We run demonstration stands for motion-control equipment at trade fairs and in showrooms, with our own staff setting up and repairing the machines. We need a table-top, six-axis collaborative robot arm that cuts food with a display knife while visitors watch.

1. We need 200 arms a year.
2. Payload is 5 kg at the tool face, held at any reach. The first wrist axis must get at least 1,000 mm from the shoulder axis.
3. Base and shoulder turn at 120°/s, elbow and wrist axes at 180°/s.
4. The elbow bends at least 140° either way from straight. Base and wrist axes turn one full turn either way.
5. The tool returns to a taught point within 0.1 mm.
6. Visitors can see the drive electronics in every joint with nothing opened.
7. No cable runs outside the arm between foot and tool.
8. The foot bolts to our tables: four M8 on a 160 mm circle, with two 8 mm dowels on the same circle. It stays within a 210 mm circle, its plug excepted.
9. Two people lift it: at most 26 kg with the knife.
10. Our cabinet supplies 48 V DC and 1,000 W through one lead, and holds it up for 1 s after a mains failure.
11. The tool face follows ISO 9409-1-50-4-M6, with an M12 socket beside it giving 24 V, 0.75 A and Ethernet. The knife's grip is 14 x 17 mm with 4 mm corners, and 79 mm long between pommel and guard.
12. A stop brakes the arm before torque is removed (stop category 1). It then holds its load without power. If the lead is pulled while the arm stands still, the tool sinks no more than 100 mm.
13. Staff work beside it, so it must notice unexpected contact and stop.
14. Staff replace a failed drive board on the stand with hand tools, leaving the links joined.
15. It repeats its routine ten hours a day indoors, among crumbs and damp cloths.

**Design reasoning**

**What the stretched arm asks of each axis**

I take 585 mm from shoulder to elbow and 550 mm from elbow to wrist 1, so the wrist axis reaches 1,135 mm. The last two wrist offsets, 101 and 86 mm at right angles, add √(101² + 86²) = 133 mm. The tool face can therefore stand 1.27 m from the shoulder.

There the payload alone asks 5 × 9.81 × 1.27 = 62 N m. With the links' own weight I estimate 145 N m at the shoulder, 64 N m at the elbow and about 9 N m at wrist 1. These need confirming once the links are weighed.

**Folding the arm without a fork**

An elbow in a fork keeps both links in one plane. At 140° tubes of Ø95 and Ø70 then overlap for the first 111 mm along the upper arm, so the fork would have to be long. I put the forearm beside the upper arm, with its axis 124 mm away. Between the Ø95 and Ø70 tubes that leaves 124 − 47.5 − 35 = 41.5 mm, so the tubes pass each other. Wrist 2 comes back into the upper arm's plane, so I limit the elbow to 160° either way. A quarter bend carries the forearm off the elbow's face. The controller limits travel and keeps the links clear of each other, as there are no end stops.

**One joint, with its drive at the visible end**

A window in a housing's side would show only the motor's casing. I stack every joint the same way instead: output, gear, motor, brake, encoders, and last a red heat sink with the drive board, under a clear cap. The housing's rim slants by 13°, low on the side away from the port, so there the drive shows from the side as well as from above.

Three sizes cover six axes: two large, one elbow, three wrists. Base, shoulder and elbow share the Ø96 heat sink and, but for the clutch spring, the brake parts.

**Gears and motors**

At 1.27 m, 0.1 mm is 16 arcseconds. A planetary gear with one arcminute of backlash would lose 0.37 mm, so I use strain wave gears.

| Axis | Needs, N m | Gear rated / peak, N m | Motor × ratio × 0.62, N m |
|---|---|---|---|
| Shoulder | 145 | 178 / 395 | 2.4 × 120 × 0.62 = 179 |
| Elbow | 64 | 87 / 204 | 1.25 × 100 × 0.62 = 78 |
| Wrist 1 | 9 | 16 / 37 | 0.42 × 100 × 0.62 = 26 |

I allow only 62% efficiency. The required speeds turn the motors at 2,400 and 3,000 rpm. A crossed roller bearing carries each output. The base's bearing sees the shoulder's load as a tilting moment, so its catalogue rating must be checked against that.

Lifting at full speed with shoulder, elbow and wrist 1 together takes (145 × 2.09 + 64 × 3.14 + 9 × 3.14) / 0.62 = 860 W, before motor and electronic losses. That leaves 140 W for those losses, which may not be enough, so the controller caps the total at 1,000 W and slows the axes together.

**Holding the load without power**

A friction brake needs a coil strong enough to open the spring that makes its whole torque. I use a pin that drops between the three spokes of a thin steel star; a 2 W solenoid holds it clear. The star sits in a slip clutch that is meant to spare the gear. In the shoulder that gives two faces × 0.35 × 133 N × 21.9 mm = 2.0 N m, or 240 N m at the output. Forced from outside it slips at 240 / 0.62 = 387 N m, only 2% under the gear's peak (5% in the elbow) and on an assumed efficiency. So the back-driving torque must be measured, and the clutches set by it, before release.

In a normal stop each motor lays a spoke on its pin before torque goes off. If the lead is pulled, a joint falls until a spoke arrives: at most 120° / 120 = 1.0° at the shoulder and 1.2° at elbow and wrist. That lowers the tool by up to 22 + 14 + 3 = 39 mm, and clutch slip, not yet calculated, adds to it.

**Links: tubes between castings**

A link cast in one piece would need a long, slender core and a thicker wall. I use 6061-T6 tube with 2.5 mm walls, bored true at the ends, with turned ends bonded and pinned in. Even 395 N m puts only 27 MPa on the upper tube's bored end (section modulus 14,500 mm³), and three times that, 82 MPa, beside the pin hole, against a yield of about 275 MPa. Stiffness matters more: the payload bends the two tubes by about 0.8 mm at the tool, taking them as running the links' full length.

The six housings, in five forms, and the bend are sand cast in A356. Their rooms widen behind narrower openings, which a cutter reaches badly. Stock is left in the seats, and those for output bearing, gear and seal are bored from the front in one chucking. Foot, flanges, collars, hubs and shafts are round and are turned.

The caps are injection moulded in polycarbonate, 1,200 a year in three sizes. Machined caps would need polishing inside and in their screw wells.

**Cables through the middle**

Two power wires and one bus cable run from board to board through a lined tube in each joint. The liners' bores are 19, 16 and 9 mm, and the finished plugs pass them. After the elbow a 10 A fuse protects thinner wires. In a turn the cables twist together in the liners.

**Seams, tool and knife**

The upper arm stands on a flange with twelve M5 screws. Every other joint between links is a sleeve over a spigot, held by countersunk radial screws. At eight of these a slit PTFE ring and a rubber ring lie over the screws; all but the two largest pairs have small holes there. Two lip seals close the grease room, and foam and O-rings seal each cap.

The knife lies in a 14.1 mm channel across the clamp. Four M4 screws draw a 4 mm jaw over a 0.3 mm gap onto the grip, whose flats stop it rolling.

**Building and repairing**

The gear is meshed in the open and slides into its housing from the front. Output bearing, hub and flange follow, with two shims picked to nip the bearing's rings. Rotor, cover, brake, heat sink and board go in from behind. Finished joints are joined from the foot outward while the leads are threaded.

To change a board, staff undo three cap screws, pull six plugs and undo three board screws. If those screws alone held the heat sink with the brake's pin, a forgotten prop would let the arm fall. So three M2.5 screws of its own hold it to the motor's cover, with their heads sunk under the board. The arm is propped all the same, as a board that catches the brake's knob would lift the pin. Gear, shaft and brake also come out with hand tools, but only with the arm propped, as the heat sink comes off. Stator, magnets, rear bearing and solenoid are bonded, so those are workshop repairs.

**Check against the brief**

- Volume: the processes suit 200 a year; not costed.
- Payload: met on estimated link masses, at 81% of the shoulder gear's rating and 83% of the elbow motor's torque; base bearing to be confirmed.
- Reach: met, 1,135 mm against 1,000 mm.
- Speed: gear ratios suit it; motors to be tested under load.
- Travel: met, 160° at the elbow and 360° at base and wrists, in poses that leave the tool room. Cable life at full twist is unproved and is my main doubt, so each size's leads must be cycled through it before release.
- Return within 0.1 mm: to be tested.
- Visible drives: met, though the high side of each rim hides the drive from that side.
- Cables inside: met; short leads show under the clear caps.
- Foot: met, Ø184 within 210 mm, bolts and dowels on 160 mm.
- Mass: met, about 23.2 kg of the 26 kg allowed, by adding up the links; to be weighed.
- Supply: to be tested; lifting a full load on three axes at once may have to run below full speed. That would miss the speeds asked, so the losses must be calculated; above 140 W, the buyer has to be asked for more power or a slower lift.
- Tool face, socket and knife: face met, four M6 on 50 mm; knife met, a 78 mm clamp in its 79 mm grip. The M12 socket's supply and Ethernet are to be tested.
- Stop and holding: the drives should brake within 0.5 s and lie on their pins before torque goes off at 1 s, which is all that the cabinet bridges in a mains failure; to be timed fully loaded. The brakes hold at least 1.6 times the load. Sinking after a pulled lead is to be tested, as is the star when a pin drops at full speed, where I estimate 1,330 MPa. Spring strip springs back from 1,440, and 8% is too thin a margin; added weight would strike harder. So the stars are cut from maraging steel 18Ni300 and aged to at least 1,850 MPa, which gives 1,850 / 1,330 = 1.39. If one spoke after another gave way, the arm would fall, so no arm may ship until the stars have passed that test.
- Contact: missed for staff beside the bare knife; the sensing is to be tested. There is no torque sensor; force is judged from motor current and two encoders per joint. Sensing contact doesn't make a blade harmless. So before a knife goes in, a clear screen must enclose its reach, with doors that stay locked until the arm rests and bar its routine while open. Its size, the doors' locks and their wiring to the cabinet have to be worked out, and the buyer has to grant the room that it takes on the stand. A sheath comes in the box with the knife, and covers the blade while anyone works inside.
- Board change: met, with the arm propped.
- Ten-hour duty, crumbs and wiping: to be tested. The gears' life has to be worked out from the routine. The holes in the seam rings can catch crumbs; if wiping doesn't clear them, the rings must be made without holes. The drives have no fan, so their temperature under closed caps needs measuring.

The model doesn't have the screen and its locking doors yet.

design.py (build123d, millimetres) builds the pieces and their assembly, and ends with product, the parts list, where each made piece names the folder of its shop programs. Its other words: bodies: what moves as one, the first standing still; joins: how the copies of a body hold; joints: a tree, each at 0 in the pose drawn; stops: copies that meet at the end of a range; couples: gears, screws, belts and cables; springs: their two ends; cables: drawn only; order: each copy with the way it comes from, and how far; show: about six seconds of the product at work; stands: false if it is held, hung or bolted down; mounted: what a wall, door or bench holds; yearly: how many are made in a year; spec: the ratings, loads, sizes and flows of such a product; drives: what moves each axis; tools: tool points with their payload. Part 1 of 3:

FILE: design.py
"""Six-axis collaborative arm with clear joint caps, holding a knife."""
import functools
import math
from collections import defaultdict
from dataclasses import dataclass

from build123d import *


# ---------------------------------------------------------------- links
BASE_HEIGHT = 78  # table to the first housing
UPPER_ARM = 585  # shoulder to elbow
FOREARM = 550  # elbow to wrist 1
BEND_REACH = 64  # elbow housing's front to the forearm's axis
SPACER = 25  # wrist 1's front to the port of wrist 2
TOOL_LENGTH = 39  # wrist 3's front to the tool face

# ---------------------------------------------------------------- pose, degrees
FOOT_TURN = 32  # the foot's socket, from +x
SHOULDER_LEAN = 5  # upper arm, from upright
ELBOW_FOLD = 20  # between upper arm and forearm
WRIST_DROOP = 3  # wrist 2's axis, below level
KNIFE_TURN = 4  # blade, from +x

# ---------------------------------------------------------------- fits and threads
PRESS, LIGHT_PRESS = 0.02, 0.01  # interference of a thin bearing in its housing, and of the wave generator on its shaft
SLIP, LINK_PLAY = 0.03, 0.1  # off a pilot inside a joint, and off the spigots between links
# Where a pilot centres a piece, its m6 dowel only holds it from turning, in a radial slot: room either way along it, and play across it
DOWEL_FLOAT, DOWEL_PLAY = 0.3, 0.02
BOND = 0.06  # glue line, on the diameter
# A shim lies between output hub and flange, and another between housing and clamp ring. Each is picked from 0.15 to 0.45, so that
# the screws draw the two flat onto it and nip the crossed roller bearing's ring, as measured, by NIP
SHIM, NIP = 0.3, 0.03
BREAK = 0.3  # broken edge
LEAD = 0.6  # lead-in chamfer
SEAM_GAP = 0.5  # between a housing and what turns against it
PITCH = {2.5: 0.45, 3: 0.5, 4: 0.7, 5: 0.8, 6: 1, 8: 1.25, 12: 1, 20: 1.5}
TAP_DRILL = {2.5: 2.05, 3: 2.5, 4: 3.3, 5: 4.2, 6: 5, 8: 6.8, 12: 11, 20: 18.5}
CLEARANCE = {2.5: 2.9, 3: 3.4, 4: 4.5, 5: 5.5, 6: 6.6, 8: 9}
CAP_HEAD = {2.5: 4.5, 3: 5.5, 4: 7, 5: 8.5, 6: 10, 8: 13}  # ISO 4762
SUNK_HEAD = {3: 6.72, 4: 8.96}  # ISO 10642
KEY = {2.5: 2, 3: 2.5, 4: 3, 5: 4, 6: 5, 8: 6}
FINE, FINER = 1, 0.5  # pitches of the turned threads on the motor shaft and brake hub, and on the cable tube
SINK = 0.2  # countersunk heads lie this far under the face
# Screws in the gears are of class 12.9, the others 10.9. All threads go in with a locking, sealing compound that hand tools undo, except those
# of the caps, which have a nylon patch. The joint faces round a gear's grease room take liquid gasket

# ---------------------------------------------------------------- common to all joints
RIM_SLOPE = 13  # the housing's rim under the cap, degrees
CAP_SLOPE = 10  # the cap's top, degrees
CAP_DRAFT = 1
CAP_ROUND = 5
POST_DRAFT = 0.6
POST_FLOOR = 3
CORD, GLAND, CORD_GRIP = 1, 0.8, 0.1  # an O-ring in each post's foot shuts the screw's hole
POST_ANGLES = (60, 180, 300)  # all angles round a joint count from its port
GASKET, GASKET_GAP = 2, 1.35  # closed-cell foam, free and fitted
CAST_ROUND, CAST_RADIUS = "round", 2  # inside corners of castings
CREASE = 3  # blend between barrel and port
SEAL_WIDTH, SEAL_OVERSIZE, LIP_GRIP = 4, 0.25, 0.5  # shaft seals; the last two on the diameter
SEAL_LEAD = 25  # degrees: the cone that opens the input seal's lip as the shaft goes in
PILOT = 2  # length of the pilots in a joint
FLANGE_WEB = 6
LEDGE, LEDGE_WIDTH = 5, 8  # the step in a neck that an output flange stops on
SLEEVE_WALL = 3.5  # round the stator
COVER_ANGLES = (30, 125, 255)  # uneven, so that the cover goes on one way only
COVER_SCREW, COVER_COUNTERBORE = (3, 10), (6, 3.2)  # thread, length; diameter, depth
COVER_PILOT = (4, 1.5)  # the ring that centres the cover in the stator's seat, H7/g6, outside the end winding: length, wall
COVER_DOWEL, COVER_DOWEL_ANGLE = 3, 155  # clocks the cover, and the encoders' readers with it, on the housing
BOSS_ANGLES = (*COVER_ANGLES, COVER_DOWEL_ANGLE)
COVER_BOSS, COVER_BOSS_LENGTH = 8, 15
DRIVE_ANGLES = (90, 210, 330)
# The heat sink's own screws hold it, and the brake's pin, while the board is off. Their heads lie sunk under the board, each between two flutes
SINK_ANGLES, SINK_SCREW, SINK_SEAT = (78.75, 198.75, 318.75), (2.5, 12), 7  # the screws' thread and length; height of their heads' seats
DRIVE_DOWEL, DRIVE_DOWEL_ANGLES = 3, (104, 224)  # through cover, heat sink and board: they take the brake's push and keep the encoders' zero
LAND, LAND_WIDTH = 0.4, 6  # the board is screwed down on three raised lands of the heat sink
PAD, PAD_ANGLES = 0.5, (231, 289)  # the thermal pad lies under the bridge only, squeezed to the lands' height
BOARD, BOARD_BORE = 1.6, 20
FLUTE_D, FLUTE_DEPTH, FLUTE_FOOT, FLUTE_STEP = 6, 0.6, 6, 7.5  # the heat sink's ribbed rim; the step in degrees
FLUTE_GROUPS = ((37.5, 2), (75, 9), (165, 1), (195, 13), (315, 3))  # between its notches: first angle, count
RING_WALL, RING_GRIP, RING_STRETCH = 0.7, 0.4, 0.03  # rubber seam rings: their seat's depth, how far they are drawn into it, and their stretch as fitted
NECK_STEP = 1.7  # depth of the groove that they lie in
NOTCH_CORNER = 3.5
ROOM_CORNER = 4  # in a drive's room that is milled out
PIN_ANGLE = 150  # the brake's solenoid
# The brake and the encoders; heights count from the motor cover
# The slip clutch, upward: the hub's flange, friction washer, star, friction washer, keyed pressure plate, wave spring, nut.
CLUTCH_AT, LINING, STAR, PRESSURE_PLATE, SLIP_SPRING, SLIP_NUT = 1.7, 0.5, 1.5, 1, 1.8, 3
STAR_AT = CLUTCH_AT + LINING
PLATE_AT = STAR_AT + STAR + LINING
NUT_AT = PLATE_AT + PRESSURE_PLATE + SLIP_SPRING  # the nut can be set 0.7 either way from here
FLATS_AT = CLUTCH_AT + BREAK  # the hub's flats run down past the star, so that the plate follows all the washers' wear
CLUTCH_PLAY, FLAT, NUT_COLLAR = 0.4, 1, 1.6  # round the hub, on the diameter; depth of the flats on hub and nut; what stays round under the nut's flats
# A light star, whose ring is widest at the spokes, so that ring and spoke spring as one. Should a fault drop the pin at full speed, the elbow's
# star brings 0.13 J and strikes with 470 N at most. That is 1200 MPa, or 1330 with the clutch's drag, in aged maraging steel that springs back from 1850;
# base and shoulder reach 1200 with the drag, and the wrists 880. A fourth spoke would bring more energy to the one that strikes, and thin that margin.
STAR_WAIST, STAR_RIM, SPOKES, SPOKE_ROOT, SPOKE_TIP, SPOKE_BLEND = 1.4, 3.5, 3, 4.8, 1.2, 3
STAR_ROOM, PIN_STROKE = 4.4, 2.4
ARMATURE, SPRING_D, SPRING_FITTED, SPRING_SUNK = 3, 3.4, 4.5, 2
STEM, KNOB, LEAD_SLOT = (2, 6), (5, 3), 6  # the release stem over the solenoid, and its knob: diameter, length; the board's way for them and the lead
SHAFT_END, THREAD_AT = 7, 1.6  # the motor shaft's thread
DOG_SLOT, DOG_ANGLES = (4, 1.8), (0, 90)  # across the shaft's end, for a tubular key that holds it through the brake hub's bore: width, depth
HUB_SCREW, HUB_SCREW_AT = (3, 3), 4.1  # locks the brake hub on that thread, with its tip below the slots
KEY_PIN = 3  # drives the shaft from the rotor's carrier
TUBE_BEARING_WIDTH, TUBE_SHOULDER = 4, 0.7
# Nonius rings, the same in all joints: inside, outside, pole pairs, pole width. A reader's two rows of sensors lie TRACKS apart.
MOTOR_RING, OUTPUT_RING, TRACKS = (42, 55, 64, 1.28), (20, 34, 32, 1.5), 3.6
READER, READER_GAP, RING_ROOM = 0.9, 0.4, 56
RING_RIM, RING_NOTCH = (40, 1.5), (3, 2)  # the output ring's steel rim, outside its track: diameter, thickness; its four notches for a face spanner: width, depth
DOWEL_LENGTH = 8
BOSS_DOWEL = 2.5  # between a flexspline's screws


@dataclass(frozen=True)
class Wave:
    """A wave spring"""
    bore: float
    outside: float
    waves: int
    turns: int  # nested
    strip: float
    free: float
    fitted: float
    newtons: float


WAVE_HEIGHT, WAVE_PRESS = 1.6, 0.2  # of the bearings' springs as fitted; how far each spring is drawn into what it presses on
HUB_NOSE = WAVE_HEIGHT + 1.4  # the brake hub reaches through the cover to the rear bearing


@dataclass(frozen=True)
class Solenoid:
    """It pulls the brake's pin in against a spring. Its nose stands in the heat sink and guides the pin close to the star"""
    name: str
    d: float
    length: float
    nose: tuple  # diameter, length
    pin: float
    stem: bool  # to pull the pin by hand, with the cap off. A wrist's clutch can be forced by hand instead

    guide = property(lambda s: s.nose[1] + 0.5)
    armature = property(lambda s: s.pin + 1.5)
    core_z = property(lambda s: s.guide + PIN_STROKE + ARMATURE)  # where the armature stops when the coil pulls
    spring_z = property(lambda s: s.core_z - SPRING_SUNK)


@dataclass(frozen=True)
class Plug:
    """A socket on a board, with its plug in it"""
    name: str
    size: tuple  # mated: length, width, height
    head: tuple  # the plug alone, which is threaded through the cable tubes: width, height
    pitch: float
    wire: float


LARGE_POWER, LARGE_MOTOR = Plug("Large power plug", (25, 16, 8.3), (13.5, 7), 7.2, 3), Plug("Large motor plug", (26, 21, 8.3), (19, 7), 6, 2)
WRIST_POWER, WRIST_MOTOR = Plug("Wrist power plug", (17.5, 9.7, 6.5), (6.9, 4.5), 3, 1.8), Plug("Wrist motor plug", (16, 10, 6.5), (8.5, 4.5), 2.5, 1.4)
BUS_PLUG, BRAKE_PLUG = Plug("Bus plug", (8, 6.5, 4.5), (5.3, 3.5), 1, 2.8), Plug("Brake plug", (4, 4, 3), (3.2, 2.4), 1.25, 0.8)
PORT_POWER_ANGLE, TUBE_POWER_ANGLE, TUBE_BUS_ANGLE = -20, 195, 135


@dataclass(frozen=True)
class Drive:
    """The electric end of a joint: heat sink, board, brake and encoders."""
    name: str
    d: float
    height: float  # of the heat sink
    sink_bore: float
    notch: tuple  # the cables' way past it: distance from the axis, width, offset
    post_notch: tuple  # round the cap's posts: distance from the axis, radius
    screw: tuple  # thread, length
    screw_r: float
    dowel: float  # length
    pin_r: float
    solenoid: Solenoid
    shaft: float
    shaft_bore: float
    shaft_thread: float
    keyway: float  # depth
    seal: tuple  # the shaft's hardened collar, outside
    abutment: float  # where the collar's cone starts, at the front bearing's inner ring
    cam_bore: float
    cam_flat: float  # depth of the flat that drives the wave generator
    tube: float
    tube_bore: float
    tube_bearing: float
    hub: float
    amps: float
    power: Plug
    motor: Plug
    port_power: tuple  # where the plugs' mouths are: x, y
    port_bus: tuple
    motor_x: float
    tube_r: float

    clutch = property(lambda v: v.hub + 7)
    board_z = property(lambda v: v.height + LAND)
    ring_top = property(lambda v: v.board_z - READER - READER_GAP)
    tube_end = property(lambda v: v.ring_top - 1.1)
    hub_end = property(lambda v: v.ring_top - 3.6)
    tube_bearing_z = property(lambda v: v.hub_end - 2 - TUBE_BEARING_WIDTH)
    lead_r = property(lambda v: v.pin_r + v.solenoid.d / 2 - 1.5)  # where the solenoid's lead leaves it
    window = property(lambda v: 2 * v.motor.pitch + v.motor.wire + 4)  # in the stator's sleeve


BIG_DRIVE = Drive("Large", d=96, height=18, sink_bore=RING_ROOM, notch=(39.5, 39, 2), post_notch=(46.8, 5.8), screw=(3, 25), screw_r=44, dowel=24,
                  pin_r=36, solenoid=Solenoid("Brake", 13, 13, (8.5, 2.5), 5, stem=True),
                  shaft=35, shaft_bore=26.5, shaft_thread=30, keyway=1.8, seal=(40, 50), abutment=37,
                  cam_bore=32, cam_flat=1, tube=25, tube_bore=22, tube_bearing=32, hub=40,
                  amps=20, power=LARGE_POWER, motor=LARGE_MOTOR, port_power=(34, 19), port_bus=(35, -14.5), motor_x=37, tube_r=14)
SMALL_DRIVE = Drive("Wrist", d=72.2, height=21, sink_bore=40, notch=(29, 25, 0), post_notch=(36, 7), screw=(2.5, 30), screw_r=32, dowel=26,
                    pin_r=26, solenoid=Solenoid("Wrist brake", 10, 11.5, (6.5, 2), 4, stem=False),
                    shaft=20, shaft_bore=13.5, shaft_thread=17, keyway=1.3, seal=(24, 32), abutment=21.5,
                    cam_bore=17, cam_flat=0.5, tube=12, tube_bore=10, tube_bearing=18, hub=25,
                    amps=8, power=WRIST_POWER, motor=WRIST_MOTOR, port_power=(25, 10.6), port_bus=(23.5, -9.2), motor_x=27, tube_r=11.5)
CIRCLIP = {17: (1, 16.2, 3.8, 2.3), 32: (1.5, 30.3, 5.2, 3.6)}  # DIN 471: thickness, groove, lug, width


@dataclass(frozen=True)
class Neck:
    """A sleeve over a spigot, held by countersunk screws all round. d is the outside of the link there."""
    d: float
    bore: float
    length: float
    screw: tuple  # thread, length
    count: int
    band: float  # width of the rubber ring
    dowel: float = 0
    step: float = NECK_STEP
    peep: float = 0  # holes in the rings, through which the screws show

    outside = property(lambda n: n.d - 2 * n.step)
    depth = property(lambda n: SEAM_GAP + n.length)  # from the joint's front to the neck's root
    screw_z = property(lambda n: -SEAM_GAP - n.length / 2)
    grip = property(lambda n: n.screw[1] + SINK - (n.outside - n.bore) / 2)  # of a screw in the spigot
    dowel_r = property(lambda n: n.bore / 2 - LEDGE_WIDTH / 2)
    ledge_bore = property(lambda n: n.bore - 2 * LEDGE_WIDTH)


LARGE_NECK = Neck(138, 126, 11, (4, 12), 12, band=5, dowel=4)
ELBOW_NECK = Neck(108, 96, 11, (4, 12), 16, band=5, dowel=4, peep=4)
WRIST_NECK = Neck(80, 69, 9, (3, 8), 8, band=3.5, dowel=3, peep=3.5)
UPPER_NECK = Neck(95, 76, 11, (4, 10), 10, band=0, step=5.5)
FORE_NECK = Neck(70, 59, 9, (3, 8), 12, band=5, peep=3.5)


@dataclass(frozen=True)
class Size:
    """One size of joint. z runs along its axis from the housing's front, at the output, to the cap; the port looks along +x.
    Screw circles are (thread, length, circle, count)."""
    name: str
    neck: Neck
    drive: Drive
    rim: float  # on the axis
    top: float  # of the cap, on the axis
    wall: float
    cap_wall: float
    post: tuple  # the cap's: distance from the axis, diameter, thread
    skirt: float  # bore round the clamp ring
    bearing_z: float
    bearing: tuple  # crossed rollers: bore, outside, width
    seal: tuple  # the output flange's land, outside
    hub_lip: tuple  # behind the bearing: thickness, and its bore if it stands round the flexspline
    clamp_screws: tuple
    flange_screws: tuple
    gear: int  # frame size
    ratio: int
    spline: tuple  # circular spline: outside, width
    spline_screws: tuple
    cup: float  # flexspline, from its boss to the circular spline
    boss: tuple  # flexspline's: outside, bore, thickness
    boss_screws: tuple
    boss_grip: float  # of these screws in the cable tube's flange; their holes are blind where it is thicker
    tube_flange: float
    tube_mouth: float
    stator: tuple  # outside, bore, stack, end winding
    rotor_bore: float
    motor_torque: float
    shaft_bearing: tuple  # outside, width; its boss stays WINDING_ROOM inside the end windings
    preload: Wave  # behind the rear bearing
    cover: float
    plate: float  # the cover's thickness
    # The clutch: N m at the motor, to which its nut is set with a torque gauge on the star, and its spring. Times the ratio, it holds 1.6 times
    # the loaded arm or more; forced from the output, through a gear of 62% efficiency, it slips at 387, 194 and 32 N m, under the gear's peak.
    slip: tuple
    rating: tuple  # at the output: rated and peak N m, degrees a second
    feed: str  # the side of the board at which supply and bus come in
    tube_power: Plug
    stack_gap: float = 2.5  # from the front bearing to the stator's stack
    boss_dowels: int = 0  # where the flexspline's screws alone would slip near the peak torque
    fuse: float = 0  # amps, for the thinner wires that go on to the wrists
    room_stock: float = 0  # where the drive fits closer than a core can be set, its room is cast smaller and milled

    d = property(lambda j: j.neck.d)
    post_ring = property(lambda j: j.post[2] + 0.5)  # bore of the O-ring
    room = property(lambda j: j.d - 2 * j.wall)
    bearing_end = property(lambda j: j.bearing_z + j.bearing[2])
    clamp_z = property(lambda j: j.bearing_z + NIP)  # the clamp ring's face
    skirt_z = property(lambda j: j.clamp_z + SHIM)
    hub_z = property(lambda j: j.bearing_z - PILOT + SHIM)
    boss_z = property(lambda j: j.bearing_end + (0 if j.hub_lip[1] else j.hub_lip[0]))
    hub_web = property(lambda j: j.boss_screws[1] - j.boss[2] - j.boss_grip)
    spline_z = property(lambda j: j.boss_z + j.cup)
    bulkhead_z = property(lambda j: j.spline_z + j.spline[1])
    front_bearing_z = property(lambda j: j.bulkhead_z + SEAL_WIDTH + 1.5)
    floor_z = property(lambda j: j.front_bearing_z + j.shaft_bearing[1])
    stack_z = property(lambda j: j.floor_z + j.stack_gap)
    stack_end = property(lambda j: j.stack_z + j.stator[2])
    sleeve_z = property(lambda j: j.stack_end + j.stator[3] + 1.5)
    cover_z = property(lambda j: j.sleeve_z + j.plate)
    rear_bearing_z = property(lambda j: j.cover_z - HUB_NOSE - j.shaft_bearing[1])
    bearing_boss = property(lambda j: j.shaft_bearing[0] + 5)  # in housing and cover
    cover_grip = property(lambda j: COVER_SCREW[1] + COVER_COUNTERBORE[1] - j.plate)
    board_z = property(lambda j: j.cover_z + j.drive.board_z)
    sleeve = property(lambda j: j.stator[0] + 2 * SLEEVE_WALL)
    cover_screw_r = property(lambda j: j.stator[0] / 2 + 5)
    shoulder = property(lambda j: j.spline[0] + 2 * BREAK)  # bore behind the crossed roller bearing; it leads the circular spline into its pilot
    spline_grip = property(lambda j: j.spline_screws[1] - j.spline[1])
    shelf_z = property(lambda j: j.bulkhead_z + j.spline_grip + 5)  # top of the ring that takes the circular spline's screws
    clamp_seat = property(lambda j: j.clamp_screws[0])  # of the screws' heads, which end level with the housing's front
    clamp_pocket = property(lambda j: CAP_HEAD[j.clamp_screws[0]] + 1)
    clamp_grip = property(lambda j: j.clamp_seat + j.clamp_screws[1] - j.skirt_z)
    flange_bore = property(lambda j: j.flange_screws[2] - 13)
    key_pin = property(lambda j: 8 if j.rotor_bore - j.drive.shaft > 14 else 4)  # length
    nose_r = property(lambda j: j.stator[0] / 2 + 1.5)  # of the stator's lead-out, which stands in the sleeve's window and clocks it


LARGE = Size("Large", LARGE_NECK, BIG_DRIVE, rim=134.5, top=152, wall=4, cap_wall=2.5, post=(61.5, 9, 3), skirt=131,
             bearing_z=8, bearing=(90, 115, 13), seal=(100, 108), hub_lip=(3, 84), clamp_screws=(4, 12, 123, 12), flange_screws=(4, 16, 78, 16),
             gear=32, ratio=120, spline=(110, 14), spline_screws=(5, 25, 100, 16), cup=24, boss=(52, 26, 6.5), boss_screws=(8, 25, 40, 8), boss_grip=9,
             tube_flange=9, tube_mouth=20, stator=(85, 63, 23, 5.5), rotor_bore=51, motor_torque=2.4,
             shaft_bearing=(47, 7), preload=Wave(42.6, 46.6, 5, 1, 0.4, 2.35, WAVE_HEIGHT, 65), cover=105, plate=6.5,
             slip=(2, Wave(40.4, 47, 4, 2, 0.4, 3.5, SLIP_SPRING, 133)), rating=(178, 395, 120), feed="tube", tube_power=LARGE_POWER)
ELBOW = Size("Elbow", ELBOW_NECK, BIG_DRIVE, rim=107.5, top=130, wall=3.5, cap_wall=2.5, post=(46.8, 9, 3), skirt=104,
             bearing_z=7, bearing=(70, 90, 10), seal=(78, 85), hub_lip=(3, 66), clamp_screws=(3, 12, 96, 16), flange_screws=(4, 16, 60, 12),
             gear=25, ratio=100, spline=(85, 10), spline_screws=(4, 20, 75, 16), cup=22, boss=(40, 20, 5), boss_screws=(6, 20, 30, 8), boss_grip=6,
             tube_flange=11, tube_mouth=17, stator=(70, 51, 18, 5), rotor_bore=40, motor_torque=1.25,
             shaft_bearing=(44, 5), preload=Wave(41, 43.6, 5, 1, 0.4, 2.35, WAVE_HEIGHT, 40), cover=96, plate=6.5,
             slip=(1.2, Wave(40.4, 47, 4, 2, 0.35, 3.3, SLIP_SPRING, 80)), rating=(87, 204, 180), feed="port", tube_power=WRIST_POWER, stack_gap=3.5, fuse=10)
WRIST = Size("Wrist", WRIST_NECK, SMALL_DRIVE, rim=78, top=103, wall=3.25, cap_wall=2, post=(34, 7.6, 2.5), skirt=77,
             bearing_z=5.5, bearing=(50, 66, 8), seal=(55, 62), hub_lip=(2, 0), clamp_screws=(3, 10, 71, 8), flange_screws=(3, 12, 41, 6),
             gear=17, ratio=100, spline=(60, 5), spline_screws=(3, 12, 54, 8), cup=8.5, boss=(27, 12, 2.5), boss_screws=(3, 12, 20, 8), boss_grip=3,
             tube_flange=3, tube_mouth=10, stator=(50, 35, 14, 4), rotor_bore=26, motor_torque=0.42,
             shaft_bearing=(27, 4), preload=Wave(24, 26.6, 3, 1, 0.4, 2.35, WAVE_HEIGHT, 30), cover=72, plate=5,
             slip=(0.2, Wave(25.4, 32, 3, 1, 0.25, 3.5, SLIP_SPRING, 20)), rating=(16, 37, 180), feed="port", tube_power=WRIST_POWER, boss_dowels=4, room_stock=1.5)
CAP_SCREW_LENGTH = 8
WINDING_RIM, WINDING_ROOM = 3, 2  # bare iron outside the end windings, and the room between them and the casting
SPLINE_PILOT = 4


@dataclass(frozen=True)
class Housing:
    """A T housing: a joint's barrel, and the port that joins it to the other link."""
    size: Size
    kind: str  # "neck" takes an output flange, "spigot" enters a tube's collar, "flange" seats the upper arm
    at: float  # the port's axis, from the front
    reach: float  # from the barrel's axis to the front of what follows
    d: tuple  # the port, at the barrel's axis and at its end
    neck: Neck = None

    end = property(lambda h: h.reach - h.neck.depth if h.kind == "neck" else h.reach)  # of the port's full diameter


BASE_HOUSING = Housing(LARGE, "neck", 78, 96, (136, 138), LARGE_NECK)
SHOULDER_HOUSING = Housing(LARGE, "flange", 78, 87, (134, 143))
ELBOW_HOUSING = Housing(ELBOW, "spigot", 60, 78, (106, 106), UPPER_NECK)
FOREARM_HOUSING = Housing(WRIST, "spigot", 42, 54, (78, 71), FORE_NECK)
WRIST_HOUSING = Housing(WRIST, "neck", 47, 54, (78, 80), WRIST_NECK)
MARK_D, MARK_DEPTH, MARK_AT = 3, 0.4, 7  # the dimple that lines a port up with its tube

# ---------------------------------------------------------------- foot
FOOT_D, FOOT_RIM, FOOT_TOP, FOOT_BORE = 184, 12, 140, 132
FOOT_CIRCLE, FOOT_BOLT, FOOT_SLOT, FOOT_SEAT = 160, 8, 18, 14
FOOT_DOWEL, FOOT_DOWEL_DEPTH = 8, 8
SOCKET_Z, SOCKET_SEAT = 30, 79
SOCKET_THREAD, SOCKET_HEX, SOCKET_SPOT = 20, 22, 32  # M20 x 1.5, which passes the lead's plugs; the spot face takes a box spanner
PLUG_D, PLUG_KNEE, PLUG_LENGTH, LEAD_D = 15, 24, 56, 9
COUPLING = (16, 0.75, 18.5)  # the plug's coupling nut, M16 x 0.75 as in IEC 61076-2-106: thread, pitch, outside

# ---------------------------------------------------------------- tubes and bend
TUBE_WALL, TUBE_CLEAN_UP, LAP_WALL = 2.5, 0.3, 3  # the ends are bored true
UPPER_LAP, FORE_LAP = 28, 20  # bonded length at each end
COLLAR_LIP = 2
TUBE_PIN, TUBE_PIN_LENGTH, TUBE_PIN_AT = 3, 5, 12  # clocks each end, from behind
ARM_FLANGE_D, ARM_FLANGE, ARM_SCREWS, ARM_COUNTERBORE = 138, 8, (5, 12, 122, 12), (9.5, 5)
ARM_LEDGE = (110, 11)  # under the flange: bore, thickness
UPPER_TUBE = UPPER_ARM - SHOULDER_HOUSING.reach - ELBOW_HOUSING.reach - UPPER_NECK.length - COLLAR_LIP
BEND_END, BEND_WALL = 73, 3.5
BEND_SPIGOT = 30  # bonded into the whole length of the forearm's collar, so that it carries the bending and the screws don't
FORE_TUBE = FOREARM - BEND_END - FOREARM_HOUSING.reach - 2 * (FORE_NECK.length + COLLAR_LIP)
# The bend's round sections, each from its inner to its outer edge: (along the elbow's axis, along the forearm)
BEND_ROWS = [((ELBOW_NECK.depth, 54), (ELBOW_NECK.depth, -54)), ((15.5, 54.2), (36, -51.5)), ((19.5, 55.3), (60, -40.5)), ((23.3, 58), (81, -17.5)),
             ((26.3, 62), (94, 15)), ((28, 67), (98.5, 46)), ((BEND_REACH - 35.5, BEND_END), (BEND_REACH + 35.5, BEND_END))]
ZERO_MARK = (2, 9, 1)  # scribed on the bend: width, length, depth

# ---------------------------------------------------------------- tool: ISO 9409-1-50-4-M6
TOOL_CIRCLE, TOOL_SCREW, TOOL_PILOT, TOOL_RECESS, TOOL_DOWEL = 50, 6, 31.5, 6, 6
TOOL_SPIGOT, TOOL_STEP = 63, 6  # h8
TOOL_ROOM, TOOL_PLATE = 40, 12  # for the tool socket's wires
TOOL_SOCKET, TOOL_SOCKET_Z, TOOL_SOCKET_SEAT, TOOL_SOCKET_SPOT, TOOL_SOCKET_DEPTH = 12, 20, 38.5, 18, 10  # M12 x 1, on the far side
TOOL_VOLTS, TOOL_AMPS = 24, 0.75  # the tool's supply, as grippers take it
CLAMP_D, CLAMP_DISC, CLAMP_WIDTH, CLAMP_SEAT, CLAMP_SCREW_LENGTH, CLAMP_SPOT = 78, 6, 39, 24, 35, 11  # depths count from the tool face
KNIFE_Z = 26  # below the tool face
GRIP, GRIP_PLAY = (14, 17, 4), 0.1  # wide, high, corners: its flat sides keep the blade from rolling
JAW, JAW_GAP = 4, 0.3  # the plate that shuts the channel, and the gap over which its screws draw it onto the grip
JAW_SCREW, JAW_SCREW_AT = (4, 12), (30, 11.5)
JAW_Z = KNIFE_Z + GRIP[1] / 2
CLAMP_HEIGHT = JAW_Z - JAW_GAP
POMMEL = (29, 8, 22, 6)  # diameter and length of the knob and of its waist
GUARD = (20, 42, 7)  # thick, high, long
BLADE = [(0, 28), (10, 27), (16, 23), (60, 21), (100, 19), (128, 12), (148, 1)]  # from the guard: distance, height
BLADE_THICK = 4


# ================================================================ helpers
def sin(degrees):
    return math.sin(math.radians(degrees))


def cos(degrees):
    return math.cos(math.radians(degrees))


def polar(r, angle):
    return r * cos(angle), r * sin(angle)


def corners(profile):
    """(radius, z) round a turned section that is given as (diameter, z) or (diameter, z, chamfer); CAST_ROUND in place of a chamfer is left to section."""
    points, out = [Vector(p[0] / 2, p[1]) for p in profile], []
    for k, (p, given) in enumerate(zip(points, profile)):
        beside = (points[k - 1], points[(k + 1) % len(points)])
        out += [p + (q - p).normalized() * given[2] for q in beside] if len(given) > 2 and given[2] != CAST_ROUND else [p]
    return [(round(p.X, 4), round(p.Y, 4)) for p in out]


def section(profile, place=Location()):
    """The sketch of a turned section, beside the z axis of place."""
    with BuildSketch(Plane(place * Plane.XZ.location)) as sketch:
        with BuildLine():
            Polyline(*corners(profile), close=True)
        make_face()
        for d, z, *_ in [p for p in profile if CAST_ROUND in p[2:]]:
            fillet(sketch.vertices().sort_by_distance((d / 2, z))[0], CAST_RADIUS)
    return sketch.sketch


def turned(profile, place=Location(), mode=Mode.ADD):
    revolve(section(profile, place), Axis.Z.located(place), mode=mode)


def ring(bore, outside, z0, z1):
    return [(bore, z0), (outside, z0), (outside, z1), (bore, z1)]


DOWN = (Align.CENTER, Align.CENTER, Align.MAX)
UP = (Align.CENTER, Align.CENTER, Align.MIN)
FLIP = Rot(180, 0, 0)


def circle_of(r, angles, z, down=False):
    """Places on a circle at height z, looking up or down."""
    return [Pos(*polar(r, a), z) * (FLIP if down else Location()) for a in angles]


def spread(count, start=0.5):
    return [(k + start) * 360 / count for k in range(count)]


def screw_circle(screws, z, down=False):
    return circle_of(screws[2] / 2, spread(screws[3]), z, down)


def radial(r, angles, z):
    """Places round a cylinder, looking outward."""
    return [Rot(0, 0, a) * Pos(r, 0, z) * Rot(0, 90, 0) for a in angles]


def neck_screws(n, r, place=Location()):
    return [place * p for p in radial(r, spread(n.count), n.screw_z)]


def drilled(places, d, depth, above=0):
    with Locations(*[p * Pos(0, 0, above) for p in places]):
        Cylinder(d / 2, depth + above, align=DOWN, mode=Mode.SUBTRACT)


def slotted(place, d, depth):
    """A dowel's slot, which lies along x."""
    with BuildSketch(Plane(place)) as slot:
        SlotCenterToCenter(2 * DOWEL_FLOAT, d + DOWEL_PLAY)
    extrude(slot.sketch, amount=-depth, mode=Mode.SUBTRACT)


def pointed(places, d, depth):
    """A blind hole with the drill's point."""
    drilled(places, d, depth, 0.2)
    with Locations(*[p * Pos(0, 0, -depth) for p in places]):
        Cone(0, d / 2, 0.3 * d, align=DOWN, mode=Mode.SUBTRACT)


def thread_depths(m, grip):
    """Depth of the thread and of its drilling, for a screw that goes in by grip."""
    thread = round(grip + 1.5 * PITCH[m] + 0.1, 1)
    return thread, round(thread + 1.5 * PITCH[m] + 0.2, 1)


def tapped(places, m, grip):
    thread, hole = thread_depths(m, grip)
    drilled(places, m, thread)
    drilled(places, TAP_DRILL[m], hole)


def countersunk(places, m, depth):
    top = SUNK_HEAD[m] / 2 + SINK + 1
    with Locations(*[p * Pos(0, 0, 1) for p in places]):
        Cone(1, top, top - 1, align=DOWN, mode=Mode.SUBTRACT)
    drilled(places, CLEARANCE[m], depth)


def neck_holes(n, place=Location()):
    """Countersunk holes round a neck, and the dowel's hole in its ledge."""
    countersunk(neck_screws(n, n.outside / 2, place), n.screw[0], (n.outside - n.bore) / 2 + 0.5)
    if n.dowel:
        pointed([place * Pos(n.dowel_r, 0, -n.depth)], n.dowel, LEDGE)


def spigot_holes(n, wall, place=Location()):
    drilled(neck_screws(n, n.bore / 2, place), n.screw[0], wall + 0.5, 0.2)


def neck_profile(n):
    """From the ledge's bore over the neck's end to its root."""
    return [(n.ledge_bore, -n.depth - LEDGE), (n.ledge_bore, -n.depth), (n.bore, -n.depth), (n.bore, -SEAM_GAP, LEAD), (n.outside, -SEAM_GAP, BREAK), (n.outside, -n.depth)]


def slanted(z, slope):
    return Plane((0, 0, z), x_dir=(cos(slope), 0, sin(slope)), z_dir=(-sin(slope), 0, cos(slope)))


def post_places(j):
    """Where the cap's posts stand: a little under the rim."""
    return [Pos(*polar(j.post[0], a), round(j.rim + j.post[0] * cos(a) * sin(RIM_SLOPE) / cos(RIM_SLOPE) - 2)) for a in POST_ANGLES]


# ================================================================ housings
def port_place(h, reach=None):
    """The port's frame: z outward, x toward the joint's own output."""
    return Pos(h.reach if reach is None else reach, 0, h.at) * Rot(0, 90, 0)


def spigot_place(n, face):
    """The frame of the neck that goes over a spigot which stands on face."""
    return face * FLIP * Pos(0, 0, SEAM_GAP)


def spigot_size(n, bonded=False):
    """Diameter and length."""
    return (n.bore - BOND, BEND_SPIGOT) if bonded else (n.bore - LINK_PLAY, n.length - 0.5)


def spigot_profile(n, bonded=False):
    """A spigot that stands on z = 0."""
    d, length = spigot_size(n, bonded)
    return [(0, -1), (d, -1), (d, length, LEAD), (0, length)]


def spigot_bore(n):
    return n.bore - 4 * n.screw[0]


@functools.cache
def housing_skin(h):
    """Barrel and port as one solid, with square ends."""
    j = h.size
    with BuildPart() as skin:
        Cylinder(j.d / 2, j.top + 10, align=UP)
        turned([(0, 0), (h.d[0], 0), (h.d[1], h.end), (0, h.end)], port_place(h, 0))
        fillet([e for e in skin.edges() if e.geom_type not in (GeomType.LINE, GeomType.CIRCLE)], CREASE)
    return skin.part


def cored_bores(j):
    """The barrel's bores as cast, with stock in the seats: (diameter, z) along their wall, from the front to the end of the stator's sleeve."""
    v, gear_room, pocket = j.drive, j.spline[0] - 3, j.stator[0] - 2 * (WINDING_RIM - WINDING_ROOM)
    relief = [(gear_room, j.bearing_end + 4), (j.d - 10, j.bearing_end + 8), (j.d - 10, j.bulkhead_z - 10), (gear_room, j.bulkhead_z - 6)] if j.cup > 20 else []
    boss, pocket_z = j.bearing_boss, j.stack_z - j.stator[3] - WINDING_ROOM
    return [(gear_room, -20), *relief, (gear_room, j.bulkhead_z - 1.5), (v.shaft - 1, j.bulkhead_z - 1.5), (v.shaft - 1, j.floor_z + 1.5), (boss, j.floor_z + 1.5),
            (boss, pocket_z, CAST_ROUND), (pocket, pocket_z, CAST_ROUND), (pocket, j.stack_z), (j.stator[0] - 3, j.stack_z + 1), (j.stator[0] - 3, j.sleeve_z + 2)]


def port_bores(h):
    """The port's inside as cast: (diameter, distance from the barrel's axis)."""
    wall = 2 * h.size.wall + 0.7
    mouth, under = {"neck": lambda: (h.neck.ledge_bore, h.end - LEDGE), "spigot": lambda: (spigot_bore(h.neck), h.end - LEDGE),
                    "flange": lambda: (ARM_LEDGE[0], h.end - ARM_FLANGE - ARM_LEDGE[1])}[h.kind]()
    return [(h.d[0] - wall, 0), (h.d[0] - wall + (h.d[1] - h.d[0]) * under / h.end, under), (mouth, under), (mouth, h.reach + 30)]


@functools.cache
def housing_room(h):
    """What the core leaves free."""
    j, port, barrel = h.size, port_bores(h), cored_bores(h.size)
    mouth, shelf = j.room - 2 * j.room_stock, j.spline_screws[2] + 2.4 * j.spline_screws[0]
    stock = [(j.room, j.sleeve_z), (mouth, j.sleeve_z + 2)] if j.room_stock else []
    with BuildPart() as room:
        turned([(0, 0), *port, (0, port[-1][1])], port_place(h, 0))
        turned([(0, j.floor_z), (j.room, j.floor_z, CAST_ROUND), *stock, (mouth, j.top + 30), (0, j.top + 30)])
        turned([(0, -1), (j.d - 1, -1), (j.d - 1, j.floor_z), (shelf + 4, j.floor_z), (shelf, j.shelf_z), (j.sleeve, j.shelf_z + 2),
                (j.sleeve, j.sleeve_z + 1.5), (0, j.sleeve_z + 1.5)], mode=Mode.SUBTRACT)
        turned([(0, barrel[0][1]), *barrel, (0, barrel[-1][1])])
        with Locations((j.stator[0] / 2, 0, j.stack_end)):  # way out for the motor's leads
            Box(16, j.drive.window, 12, align=UP)
        with Locations(*[Rot(0, 0, a + 180) * Pos(-j.cover_screw_r, 0, j.sleeve_z + 1.5) for a in BOSS_ANGLES]):
            Cylinder(COVER_BOSS / 2, COVER_BOSS_LENGTH, align=DOWN, mode=Mode.SUBTRACT)
        with Locations(*[p * Pos(0, 0, 2.5) for p in post_places(j)]):
            Cylinder(j.post[1] / 2, 13, align=DOWN, mode=Mode.SUBTRACT)
    return room.part


def front_seats(j):
    """The seats that are bored in one chucking, from the front inward, with their lead-ins."""
    v, pilot, web = j.drive, j.bulkhead_z - SPLINE_PILOT, j.drive.seal[0]
    return [(j.skirt, -1), (j.skirt, j.skirt_z), (j.bearing[1], j.skirt_z, BREAK), (j.bearing[1], j.bearing_end), (j.shoulder, j.bearing_end), (j.shoulder, pilot - 1),
            (j.spline[0], pilot), (j.spline[0], j.bulkhead_z), (v.seal[1], j.bulkhead_z, BREAK), (v.seal[1], j.bulkhead_z + SEAL_WIDTH), (web, j.bulkhead_z + SEAL_WIDTH),
            (web, j.front_bearing_z)]


def seat_profile(j):
    """All the barrel's seats."""
    ball, stator, boss = j.shaft_bearing[0] - PRESS, j.stator[0], j.bearing_boss + 1
    return [(0, -1), *front_seats(j), (ball, j.front_bearing_z), (ball, j.floor_z, 0.5), (boss, j.floor_z), (boss, j.stack_z), (stator, j.stack_z), (stator, j.sleeve_z, BREAK),
            (j.sleeve + 0.6, j.sleeve_z), (j.sleeve + 0.6, j.sleeve_z + 2), (0, j.sleeve_z + 2)]


def drive_room(j):
    """What the cutter reaches round the bosses of the cap's posts"""
    with BuildSketch(Plane.XY.offset(j.sleeve_z)) as room:
        Circle(j.room / 2)
        with Locations(*[polar(j.post[0], a) for a in POST_ANGLES]):
            Circle(j.post[1] / 2, mode=Mode.SUBTRACT)
        fillet([p for p in room.vertices() if abs(p.Y) > 1 and math.hypot(p.X, p.Y) > j.room / 2 - 0.01], ROOM_CORNER)
    return room.sketch


def spline_dowel(j):
    return Pos(j.spline_screws[2] / 2, 0, j.bulkhead_z) * FLIP


def cover_dowel(j, z):
    return circle_of(j.cover_screw_r, [COVER_DOWEL_ANGLE], z)[0]


def mark_place(h):
    d = h.d[0] + (h.d[1] - h.d[0]) * (1 - MARK_AT / h.end)
    return port_place(h, h.end - MARK_AT) * radial(d / 2, [90 if h is ELBOW_HOUSING else -90], 0)[0]


def housing(h):
    j, port = h.size, port_place(h)
    with BuildPart() as part:
        add(housing_skin(h))
        split(bisect_by=slanted(j.rim, RIM_SLOPE), keep=Keep.BOTTOM)
        if h.kind == "neck":
            turned([(0, -h.neck.depth - 1), (h.neck.outside, -h.neck.depth - 1), (h.neck.outside, -SEAM_GAP), (0, -SEAM_GAP)], port)
        if h.kind == "spigot":
            turned(spigot_profile(h.neck), port)
        add(housing_room(h), mode=Mode.SUBTRACT)
        turned(seat_profile(j), mode=Mode.SUBTRACT)
        if j.room_stock:
            extrude(drive_room(j), amount=j.top, mode=Mode.SUBTRACT)
        drilled(circle_of(j.cover_screw_r, BOSS_ANGLES, j.sleeve_z + 2), COVER_BOSS + 0.4, 2)
        tapped(screw_circle(j.clamp_screws, j.skirt_z, True), j.clamp_screws[0], j.clamp_grip)
        tapped(screw_circle(j.spline_screws, j.bulkhead_z, True), j.spline_screws[0], j.spline_grip)
        pointed([spline_dowel(j)], j.neck.dowel, DOWEL_LENGTH / 2 + 1)
        tapped(circle_of(j.cover_screw_r, COVER_ANGLES, j.sleeve_z), COVER_SCREW[0], j.cover_grip)
        pointed([cover_dowel(j, j.sleeve_z)], COVER_DOWEL, DOWEL_LENGTH / 2 + 1)
        drilled([p * Pos(0, 0, 5) for p in post_places(j)], j.post[1] + 0.4, 5)
        tapped(post_places(j), j.post[2], CAP_SCREW_LENGTH - POST_FLOOR)
        if h.kind == "neck":
            n = h.neck
            turned([(0, -n.depth), (n.bore, -n.depth), (n.bore, -SEAM_GAP, LEAD), (n.d, -SEAM_GAP), (n.d, 0), (0, 0)], port, Mode.SUBTRACT)
            neck_holes(n, port)
        if h.kind == "spigot":
            spigot_holes(h.neck, 2 * h.neck.screw[0], spigot_place(h.neck, port))
            pointed([mark_place(h)], MARK_D, MARK_DEPTH)
        if h.kind == "flange":
            turned([(0, -ARM_FLANGE), (ARM_FLANGE_D, -ARM_FLANGE), (ARM_FLANGE_D, 0, BREAK), (ARM_FLANGE_D + 9, 0), (0, 1)], port, Mode.SUBTRACT)
            tapped([port * p for p in screw_circle(ARM_SCREWS, -ARM_FLANGE)], ARM_SCREWS[0], ARM_SCREWS[1] - ARM_FLANGE + ARM_COUNTERBORE[1])
    return part.part


def make_base_housing():
    return housing(BASE_HOUSING)


def make_shoulder_housing():
    return housing(SHOULDER_HOUSING)


def make_elbow_housing():
    return housing(ELBOW_HOUSING)


def make_forearm_housing():
    return housing(FOREARM_HOUSING)


def make_wrist_housing():
    return housing(WRIST_HOUSING)


# ================================================================ caps and seams
def cap_body(j, inset):
    """The cap's outside, or with inset its room; it runs on below the rim."""
    low, slope = j.rim - j.d / 4, sin(CAP_DRAFT) / cos(CAP_DRAFT)
    with BuildPart() as body:
        with Locations((0, 0, low)):
            Cone(j.d / 2 - inset + (j.rim - low) * slope, j.d / 2 - inset - (j.top + 15 - j.rim) * slope, j.top + 15 - low, align=UP)
        split(bisect_by=slanted(j.top - inset, CAP_SLOPE), keep=Keep.BOTTOM)
        fillet(body.faces().sort_by(Axis.Z)[-1].edges(), CAP_ROUND - inset)
    return body.part


def cap_posts(j, wells):
    """The three posts with the seats of their O-rings, or the wells in them for the screws."""
    grow = 50 * sin(POST_DRAFT)
    with BuildPart() as posts:
        for place, angle in zip(post_places(j), POST_ANGLES):
            if wells:
                r = CAP_HEAD[j.post[2]] / 2 + 0.25
                with Locations(place * Pos(0, 0, POST_FLOOR)):
                    Cone(r, r + grow, 50, align=UP)
                    Cylinder(CLEARANCE[j.post[2]] / 2, POST_FLOOR - GLAND, align=DOWN)
            else:
                with Locations(place * Rot(0, 0, angle)):
                    Cone(j.post[1] / 2, j.post[1] / 2 + grow, 50, align=UP)
                    Cylinder((j.post_ring + 2 * CORD - CORD_GRIP) / 2, GLAND, align=UP, mode=Mode.SUBTRACT)
    return posts.part


def cap_ribs(j):
    with BuildPart() as ribs:
        for angle in POST_ANGLES:
            with BuildSketch(Plane.XY.offset(j.rim - j.d / 4).rotated((0, 0, angle))):
                with Locations((j.post[0] + 5, 0)):
                    Rectangle(10, j.post[1] - 2)
            extrude(amount=80, taper=-POST_DRAFT)
    return ribs.part


def cap_rim(j):
    return slanted(j.rim, RIM_SLOPE).offset(GASKET_GAP)


def make_cap(j):
    with BuildPart() as room:
        add(cap_body(j, j.cap_wall))
        add(cap_ribs(j), mode=Mode.SUBTRACT)
        add(cap_posts(j, False), mode=Mode.SUBTRACT)
    with BuildPart() as feet:  # the posts' ends reach into the housing, and locate the cap
        add(cap_posts(j, False))
        split(bisect_by=cap_rim(j), keep=Keep.BOTTOM)
    with BuildPart() as cap:
        add(cap_body(j, 0))
        add(room.part, mode=Mode.SUBTRACT)
        split(bisect_by=cap_rim(j), keep=Keep.TOP)
        add(feet.part)
        add(cap_posts(j, True), mode=Mode.SUBTRACT)
    return cap.part


def gasket_radii(j):
    return j.post[0] + j.post[1] / 2 + 0.3, j.d / 2


def make_cap_gasket(j):
    """Self-adhesive: it is stuck to the cap's rim, where the three posts centre it, and comes off with the cap"""
    with BuildPart() as gasket:
        with BuildSketch():
            for r, mode in zip(gasket_radii(j)[::-1], (Mode.ADD, Mode.SUBTRACT)):
                Ellipse(r / cos(RIM_SLOPE), r, mode=mode)
        extrude(amount=GASKET)
    return gasket.part


def wear_ring_profile(n):
    bore, seat = n.outside + 0.2, n.d - 2 * RING_WALL
    return [(bore, -n.depth), (n.d, -n.depth), (n.d, -SEAM_GAP - n.band), (seat, -SEAM_GAP - n.band), (seat, -SEAM_GAP), (bore, -SEAM_GAP)]


WEAR_RING_SLIT = 1.5


def peep_holes(n):
    if n.peep:
        drilled(neck_screws(n, n.d / 2), n.peep, n.step + 1, 1)


def make_wear_ring(n):
    with BuildPart() as band:
        turned(wear_ring_profile(n))
        peep_holes(n)
        with Locations((0, -n.d / 2, 0)):  # slit, to open it over the neck
            Box(WEAR_RING_SLIT, 10, 30, mode=Mode.SUBTRACT)
    return band.part


def seam_ring_profile(n):
    return ring(n.d - 2 * RING_WALL - RING_GRIP, n.d + 0.6, -SEAM_GAP - n.band, -SEAM_GAP + (0.4 if n.dowel else 0))


def make_seam_ring(n):
    with BuildPart() as band:
        turned(seam_ring_profile(n))
        peep_holes(n)
    return band.part


# ================================================================ the output end of a joint
def clamp_ring_profile(j):
    (land, seal), floor, outside = j.seal, j.bearing_z - SEAL_WIDTH - 0.2, j.skirt - 0.1
    return [(land + 2, SEAM_GAP), (outside, SEAM_GAP, BREAK), (outside, j.clamp_z, BREAK), (seal, j.clamp_z, BREAK), (seal, floor), (land + 2, floor)]


def make_clamp_ring(j):
    """About 0.6 of the bearing's width thick, with the screws' heads in pockets that are open to the rim."""
    m, _, circle, count = j.clamp_screws
    with BuildPart() as part:
        turned(clamp_ring_profile(j))
        with BuildSketch():
            with PolarLocations(circle / 2 + 5, count, 180 / count):
                SlotCenterToCenter(10, j.clamp_pocket)
        extrude(amount=j.clamp_seat, mode=Mode.SUBTRACT)
        drilled(screw_circle(j.clamp_screws, j.clamp_z), CLEARANCE[m], j.clamp_z)
    return part.part


def make_clamp_shim(j):
    m, _, circle, count = j.clamp_screws
    with BuildPart() as shim:
        with BuildSketch():
            Circle(j.skirt / 2 - 0.2)
            Circle(j.bearing[1] / 2 + 0.1, mode=Mode.SUBTRACT)
            with PolarLocations(circle / 2, count, 180 / count):
                Circle(CLEARANCE[m] / 2, mode=Mode.SUBTRACT)
        extrude(amount=SHIM)
    return shim.part


def flange_pocket(j):
    return j.flange_screws[2] + CAP_HEAD[j.flange_screws[0]] + 2


def output_flange_profile(j):
    n, web, land, pilot = j.neck, j.bearing_z - PILOT - FLANGE_WEB, j.seal[0], j.bearing[0] + SLIP
    return [(j.flange_bore, web, BREAK), (flange_pocket(j), web), (flange_pocket(j), -n.depth, BREAK), (n.bore - LINK_PLAY, -n.depth, LEAD), (n.bore - LINK_PLAY, -SEAM_GAP, BREAK),
            (land, -SEAM_GAP), (land, j.bearing_z, LEAD), (pilot, j.bearing_z, BREAK), (pilot, j.bearing_z - PILOT), (j.flange_bore, j.bearing_z - PILOT)]


def flange_dowel(j):
    return Pos(j.flange_screws[2] / 2, 0, j.bearing_z - PILOT)


def make_output_flange(j):
    """Hard anodised, for the seal that runs on its land."""
    n = j.neck
    with BuildPart() as part:
        turned(output_flange_profile(j))
        drilled(screw_circle(j.flange_screws, j.bearing_z - PILOT), CLEARANCE[j.flange_screws[0]], FLANGE_WEB)
        slotted(flange_dowel(j), n.dowel, FLANGE_WEB)
        pointed([Pos(n.dowel_r, 0, -n.depth) * FLIP], n.dowel, DOWEL_LENGTH / 2 + 1)
        tapped(neck_screws(n, n.bore / 2), n.screw[0], n.grip)
    return part.part


def make_hub_shim(j):
    with BuildPart() as shim:
        with BuildSketch():
            Circle(j.bearing[0] / 2 - 0.5)
            Circle(j.flange_bore / 2, mode=Mode.SUBTRACT)
            with PolarLocations(j.flange_screws[2] / 2, j.flange_screws[3], 180 / j.flange_screws[3]):
                Circle(CLEARANCE[j.flange_screws[0]] / 2, mode=Mode.SUBTRACT)
            with Locations((j.flange_screws[2] / 2, 0)):
                Circle(j.neck.dowel / 2 + 0.15, mode=Mode.SUBTRACT)
        extrude(amount=SHIM)
    return shim.part

def output_hub_profile(j):
    (lip, cup_room), recess, seat, land = j.hub_lip, j.boss_z - j.hub_web, j.bearing[0], j.seal[0]
    cup = [(cup_room, j.bearing_end + lip, BREAK), (cup_room, j.boss_z)] if cup_room else []
    return [(j.boss[1], recess, BREAK), (j.flange_bore, recess), (j.flange_bore, j.hub_z, BREAK), (seat, j.hub_z, LEAD), (seat, j.bearing_end - NIP),
            (land, j.bearing_end - NIP), (land, j.bearing_end + lip, BREAK), *cup, (j.boss[1], j.boss_z, BREAK)]


def hub_dowel(j):
    return Pos(j.flange_screws[2] / 2, 0, j.hub_z) * FLIP


def boss_dowels(j, z, down=False):
    return circle_of(j.boss_screws[2] / 2, spread(j.boss_dowels, 0), z, down)


def make_output_hub(j):
    with BuildPart() as part:
        turned(output_hub_profile(j))
        drilled(screw_circle(j.flange_screws, j.boss_z), j.flange_screws[0], j.boss_z - j.hub_z)
        drilled(screw_circle(j.boss_screws, j.boss_z), CLEARANCE[j.boss_screws[0]], j.hub_web)
        drilled([hub_dowel(j)], j.neck.dowel, DOWEL_LENGTH / 2 + 1)
        if j.boss_dowels:
            drilled(boss_dowels(j, j.boss_z), BOSS_DOWEL, j.hub_web)
    return part.part


def thread(male, d, pitch, start, end):
    """A thread round the z axis."""
    return {"male": male, "d": d, "pitch": pitch, "from": [0, 0, round(start, 2)], "to": [0, 0, round(end, 2)]}


def cable_tube_threads(j):
    """For the output's encoder ring, which clamps the tube's bearing against the shoulder."""
    v = j.drive
    return [thread(True, v.tube, FINER, j.cover_z + v.tube_end, j.cover_z + v.tube_bearing_z + TUBE_BEARING_WIDTH + 0.5)]


def cable_tube_profile(j):
    v, front, seat = j.drive, j.boss_z - j.hub_web, j.boss_z + j.boss[2]
    back, shoulder, end = seat + j.tube_flange, j.cover_z + v.tube_bearing_z, j.cover_z + v.tube_end
    step = [(v.tube_bore, back + 0.18 * (v.tube_bore - j.tube_mouth)), (j.tube_mouth, back)] if j.tube_mouth < v.tube_bore else []
    return [(j.tube_mouth, front, BREAK), (j.boss[1] - SLIP, front, BREAK), (j.boss[1] - SLIP, seat), (j.boss[0], seat, BREAK), (j.boss[0], back, BREAK),
            (v.tube + TUBE_SHOULDER, back), (v.tube + TUBE_SHOULDER, shoulder), (v.tube, shoulder), (v.tube, end, BREAK), (v.tube_bore, end, BREAK), *step]


def make_cable_tube(j):
    """Centres the flexspline and is the nut of its screws; keeps the cables off the motor shaft, and turns the output's encoder ring."""
    with BuildPart() as part:
        turned(cable_tube_profile(j))
        holes = screw_circle(j.boss_screws, j.boss_z + j.boss[2], True)
        if j.tube_flange > j.boss_grip:
            tapped(holes, j.boss_screws[0], j.boss_grip)
        else:
            drilled(holes, j.boss_screws[0], j.tube_flange)
    return part.part


# ================================================================ motor shaft, cover and brake
def cam_z(j):
    return j.spline_z + 0.5


def key_pin_place(j, r):
    return radial(r, [270], j.stack_end - 3)[0]


def motor_shaft_threads(j):
    return [thread(True, j.drive.shaft_thread, FINE, j.cover_z + SHAFT_END, j.cover_z + THREAD_AT)]


def motor_shaft_profile(j, stock=0):
    """stock: a side, on the collar and the seats of bearings and wave generator, which are ground."""
    v, (clip, groove, *_) = j.drive, CIRCLIP[j.drive.cam_bore]
    cam, collar, seat = v.cam_bore + LIGHT_PRESS + 2 * stock, v.seal[0] + 2 * stock, v.shaft + 2 * stock
    slot, end = cam_z(j) - clip - 0.1, j.cover_z + SHAFT_END
    tip, cone = round(slot - 1.7 * clip, 1), (collar - v.abutment) / 2 * cos(SEAL_LEAD) / sin(SEAL_LEAD)
    return [(v.shaft_bore, tip, BREAK), (cam, tip, BREAK + stock), (cam, slot), (groove, slot), (groove, cam_z(j)), (cam, cam_z(j)), (cam, j.bulkhead_z - 0.5),
            (collar, j.bulkhead_z - 0.5, BREAK + stock), (collar, j.front_bearing_z - cone), (v.abutment, j.front_bearing_z), (seat, j.front_bearing_z),
            (seat, j.cover_z, 0.5 + stock), (v.shaft_thread, j.cover_z), (v.shaft_thread, end, LEAD), (v.shaft_bore, end, BREAK)]


def keyway_ends(j):
    return j.stack_end - 5, j.cover_z + 2


def make_motor_shaft(j):
    """It goes in from the front, with the gear. The seal runs on its collar, which is induction hardened and plunge ground, and passes through no bearing."""
    v, (start, end) = j.drive, keyway_ends(j)
    with BuildPart() as part:
        turned(motor_shaft_profile(j))
        with Locations((0, v.cam_flat - v.cam_bore / 2, j.bulkhead_z - 0.5)):
            Box(v.cam_bore, 5, j.bulkhead_z, align=(Align.CENTER, Align.MAX, Align.MAX), mode=Mode.SUBTRACT)
        with BuildSketch(Plane.XZ.offset(v.shaft / 2)):
            SlotCenterPoint((0, (start + end) / 2), (0, end), KEY_PIN)
        extrude(amount=-v.keyway, mode=Mode.SUBTRACT)
        with Locations(*[Pos(0, 0, j.cover_z + SHAFT_END) * Rot(0, 0, a) for a in DOG_ANGLES]):
            Box(v.shaft, *DOG_SLOT, align=DOWN, mode=Mode.SUBTRACT)
    return part.part


def rotor_carrier_profile(j):
    bore, rotor, abutment = j.drive.shaft + SLIP, j.rotor_bore - BOND, j.drive.shaft + 2.4
    return [(bore, j.floor_z, BREAK), (abutment, j.floor_z), (abutment, j.stack_z - 1), (rotor, j.stack_z - 1, 0.5), (rotor, j.stack_end + 1), (j.rotor_bore + 3, j.stack_end + 1),
            (j.rotor_bore + 3, j.stack_end + 2.5, BREAK), (abutment, j.stack_end + 2.5), (abutment, j.rear_bearing_z), (bore, j.rear_bearing_z, BREAK)]


def make_rotor_carrier(j):
    """It slides on from behind, so that the shaft guides the magnets into the stator, and is clamped between the bearings' inner rings."""
    with BuildPart() as part:
        turned(rotor_carrier_profile(j))
        drilled([key_pin_place(j, j.rotor_bore / 2)], KEY_PIN, j.rotor_bore / 2)
    return part.part


def notches(v, notch_x):
    """The cables' notch and those for the cap's posts."""
    with BuildSketch() as cuts:
        with Locations((notch_x + 20, v.notch[2])):
            RectangleRounded(40, v.notch[1], NOTCH_CORNER)
        for angle in POST_ANGLES:
            with Locations(Rot(0, 0, angle) * Pos(v.post_notch[0] + 10, 0)):
                SlotCenterToCenter(20, 2 * v.post_notch[1])
    return cuts.sketch


def cover_notch(j):
    return max(j.drive.notch[0], j.sleeve / 2)


def winding_groove(j):
    """In the cover, between the bearing's boss and the pilot: inside, outside."""
    return j.bearing_boss, j.stator[0] - 2 * COVER_PILOT[1]


def motor_cover_profile(j):
    v, pilot, inside, front = j.drive, j.stator[0] - SLIP, winding_groove(j)[1], j.sleeve_z - COVER_PILOT[0]
    seat, seat_end = j.shaft_bearing[0] + SLIP, j.rear_bearing_z + j.shaft_bearing[1] + WAVE_HEIGHT
    return [(seat, j.rear_bearing_z, BREAK), (inside, j.rear_bearing_z), (inside, front, BREAK), (pilot, front, BREAK), (pilot, j.sleeve_z),
            (j.cover, j.sleeve_z, BREAK), (j.cover, j.cover_z, BREAK), (v.shaft + 3, j.cover_z), (v.shaft + 3, seat_end), (seat, seat_end)]


def make_motor_cover(j):
    v = j.drive
    with BuildPart() as part:
        turned(motor_cover_profile(j))
        turned(ring(*winding_groove(j), j.stack_end, j.sleeve_z), mode=Mode.SUBTRACT)
        with Locations((j.stator[0] / 2, 0, j.sleeve_z)):  # the stator's lead-out passes the pilot
            Box(10, v.window, COVER_PILOT[0], align=DOWN, mode=Mode.SUBTRACT)
        cuts = notches(v, cover_notch(j))
        extrude(cuts if j is not LARGE else cuts.faces().sort_by(Axis.X)[-1], amount=j.cover_z, mode=Mode.SUBTRACT)
        drilled(circle_of(j.cover_screw_r, COVER_ANGLES, j.cover_z), CLEARANCE[COVER_SCREW[0]], j.plate)
        drilled(circle_of(j.cover_screw_r, COVER_ANGLES, j.cover_z), *COVER_COUNTERBORE)
        slotted(cover_dowel(j, j.cover_z) * Rot(0, 0, COVER_DOWEL_ANGLE), COVER_DOWEL, j.plate)
        drilled(circle_of(v.screw_r, DRIVE_ANGLES, j.cover_z), v.screw[0], j.plate)
        drilled(circle_of(v.screw_r, SINK_ANGLES, j.cover_z), SINK_SCREW[0], j.plate)
        drilled(circle_of(v.screw_r, DRIVE_DOWEL_ANGLES, j.cover_z), DRIVE_DOWEL, j.plate)
    return part.part


def brake_hub_threads(v):
    return [thread(False, v.shaft_thread, FINE, SHAFT_END + 0.2, THREAD_AT), thread(True, v.hub, FINE, v.hub_end, PLATE_AT + PRESSURE_PLATE)]


def brake_hub_profile(v):
    """z counts from the motor cover, as in the slip nut and the heat sink."""
    pilot, nose, web = v.shaft + SLIP, v.shaft + 2.1, SHAFT_END + 0.2
    return [(pilot, -HUB_NOSE, BREAK), (nose, -HUB_NOSE), (nose, 0.5), (v.clutch, 0.5, BREAK), (v.clutch, CLUTCH_AT), (v.hub, CLUTCH_AT), (v.hub, v.hub_end, BREAK),
            (v.tube_bearing, v.hub_end, BREAK), (v.tube_bearing, web), (v.shaft_thread, web), (v.shaft_thread, THREAD_AT), (pilot, THREAD_AT)]


def two_flats(d, z):
    with Locations(*[Rot(0, 0, a) * Pos(0, d / 2 - FLAT, z) for a in (0, 180)]):
        Box(d, d, d, align=(Align.CENTER, Align.MIN, Align.MIN), mode=Mode.SUBTRACT)


def hub_screw_place(r):
    return radial(r, [90], HUB_SCREW_AT)[0]


def make_brake_hub(v):
    """The nut of the motor shaft, drawn to 20 N m (5 in a wrist) by its flats against a key in the shaft's slots, and locked by a set screw.
    Its flats also key the pressure plate."""
    with BuildPart() as part:
        turned(brake_hub_profile(v))
        two_flats(v.hub, FLATS_AT)
        drilled([hub_screw_place(v.hub / 2)], HUB_SCREW[0], v.hub / 2)
    return part.part
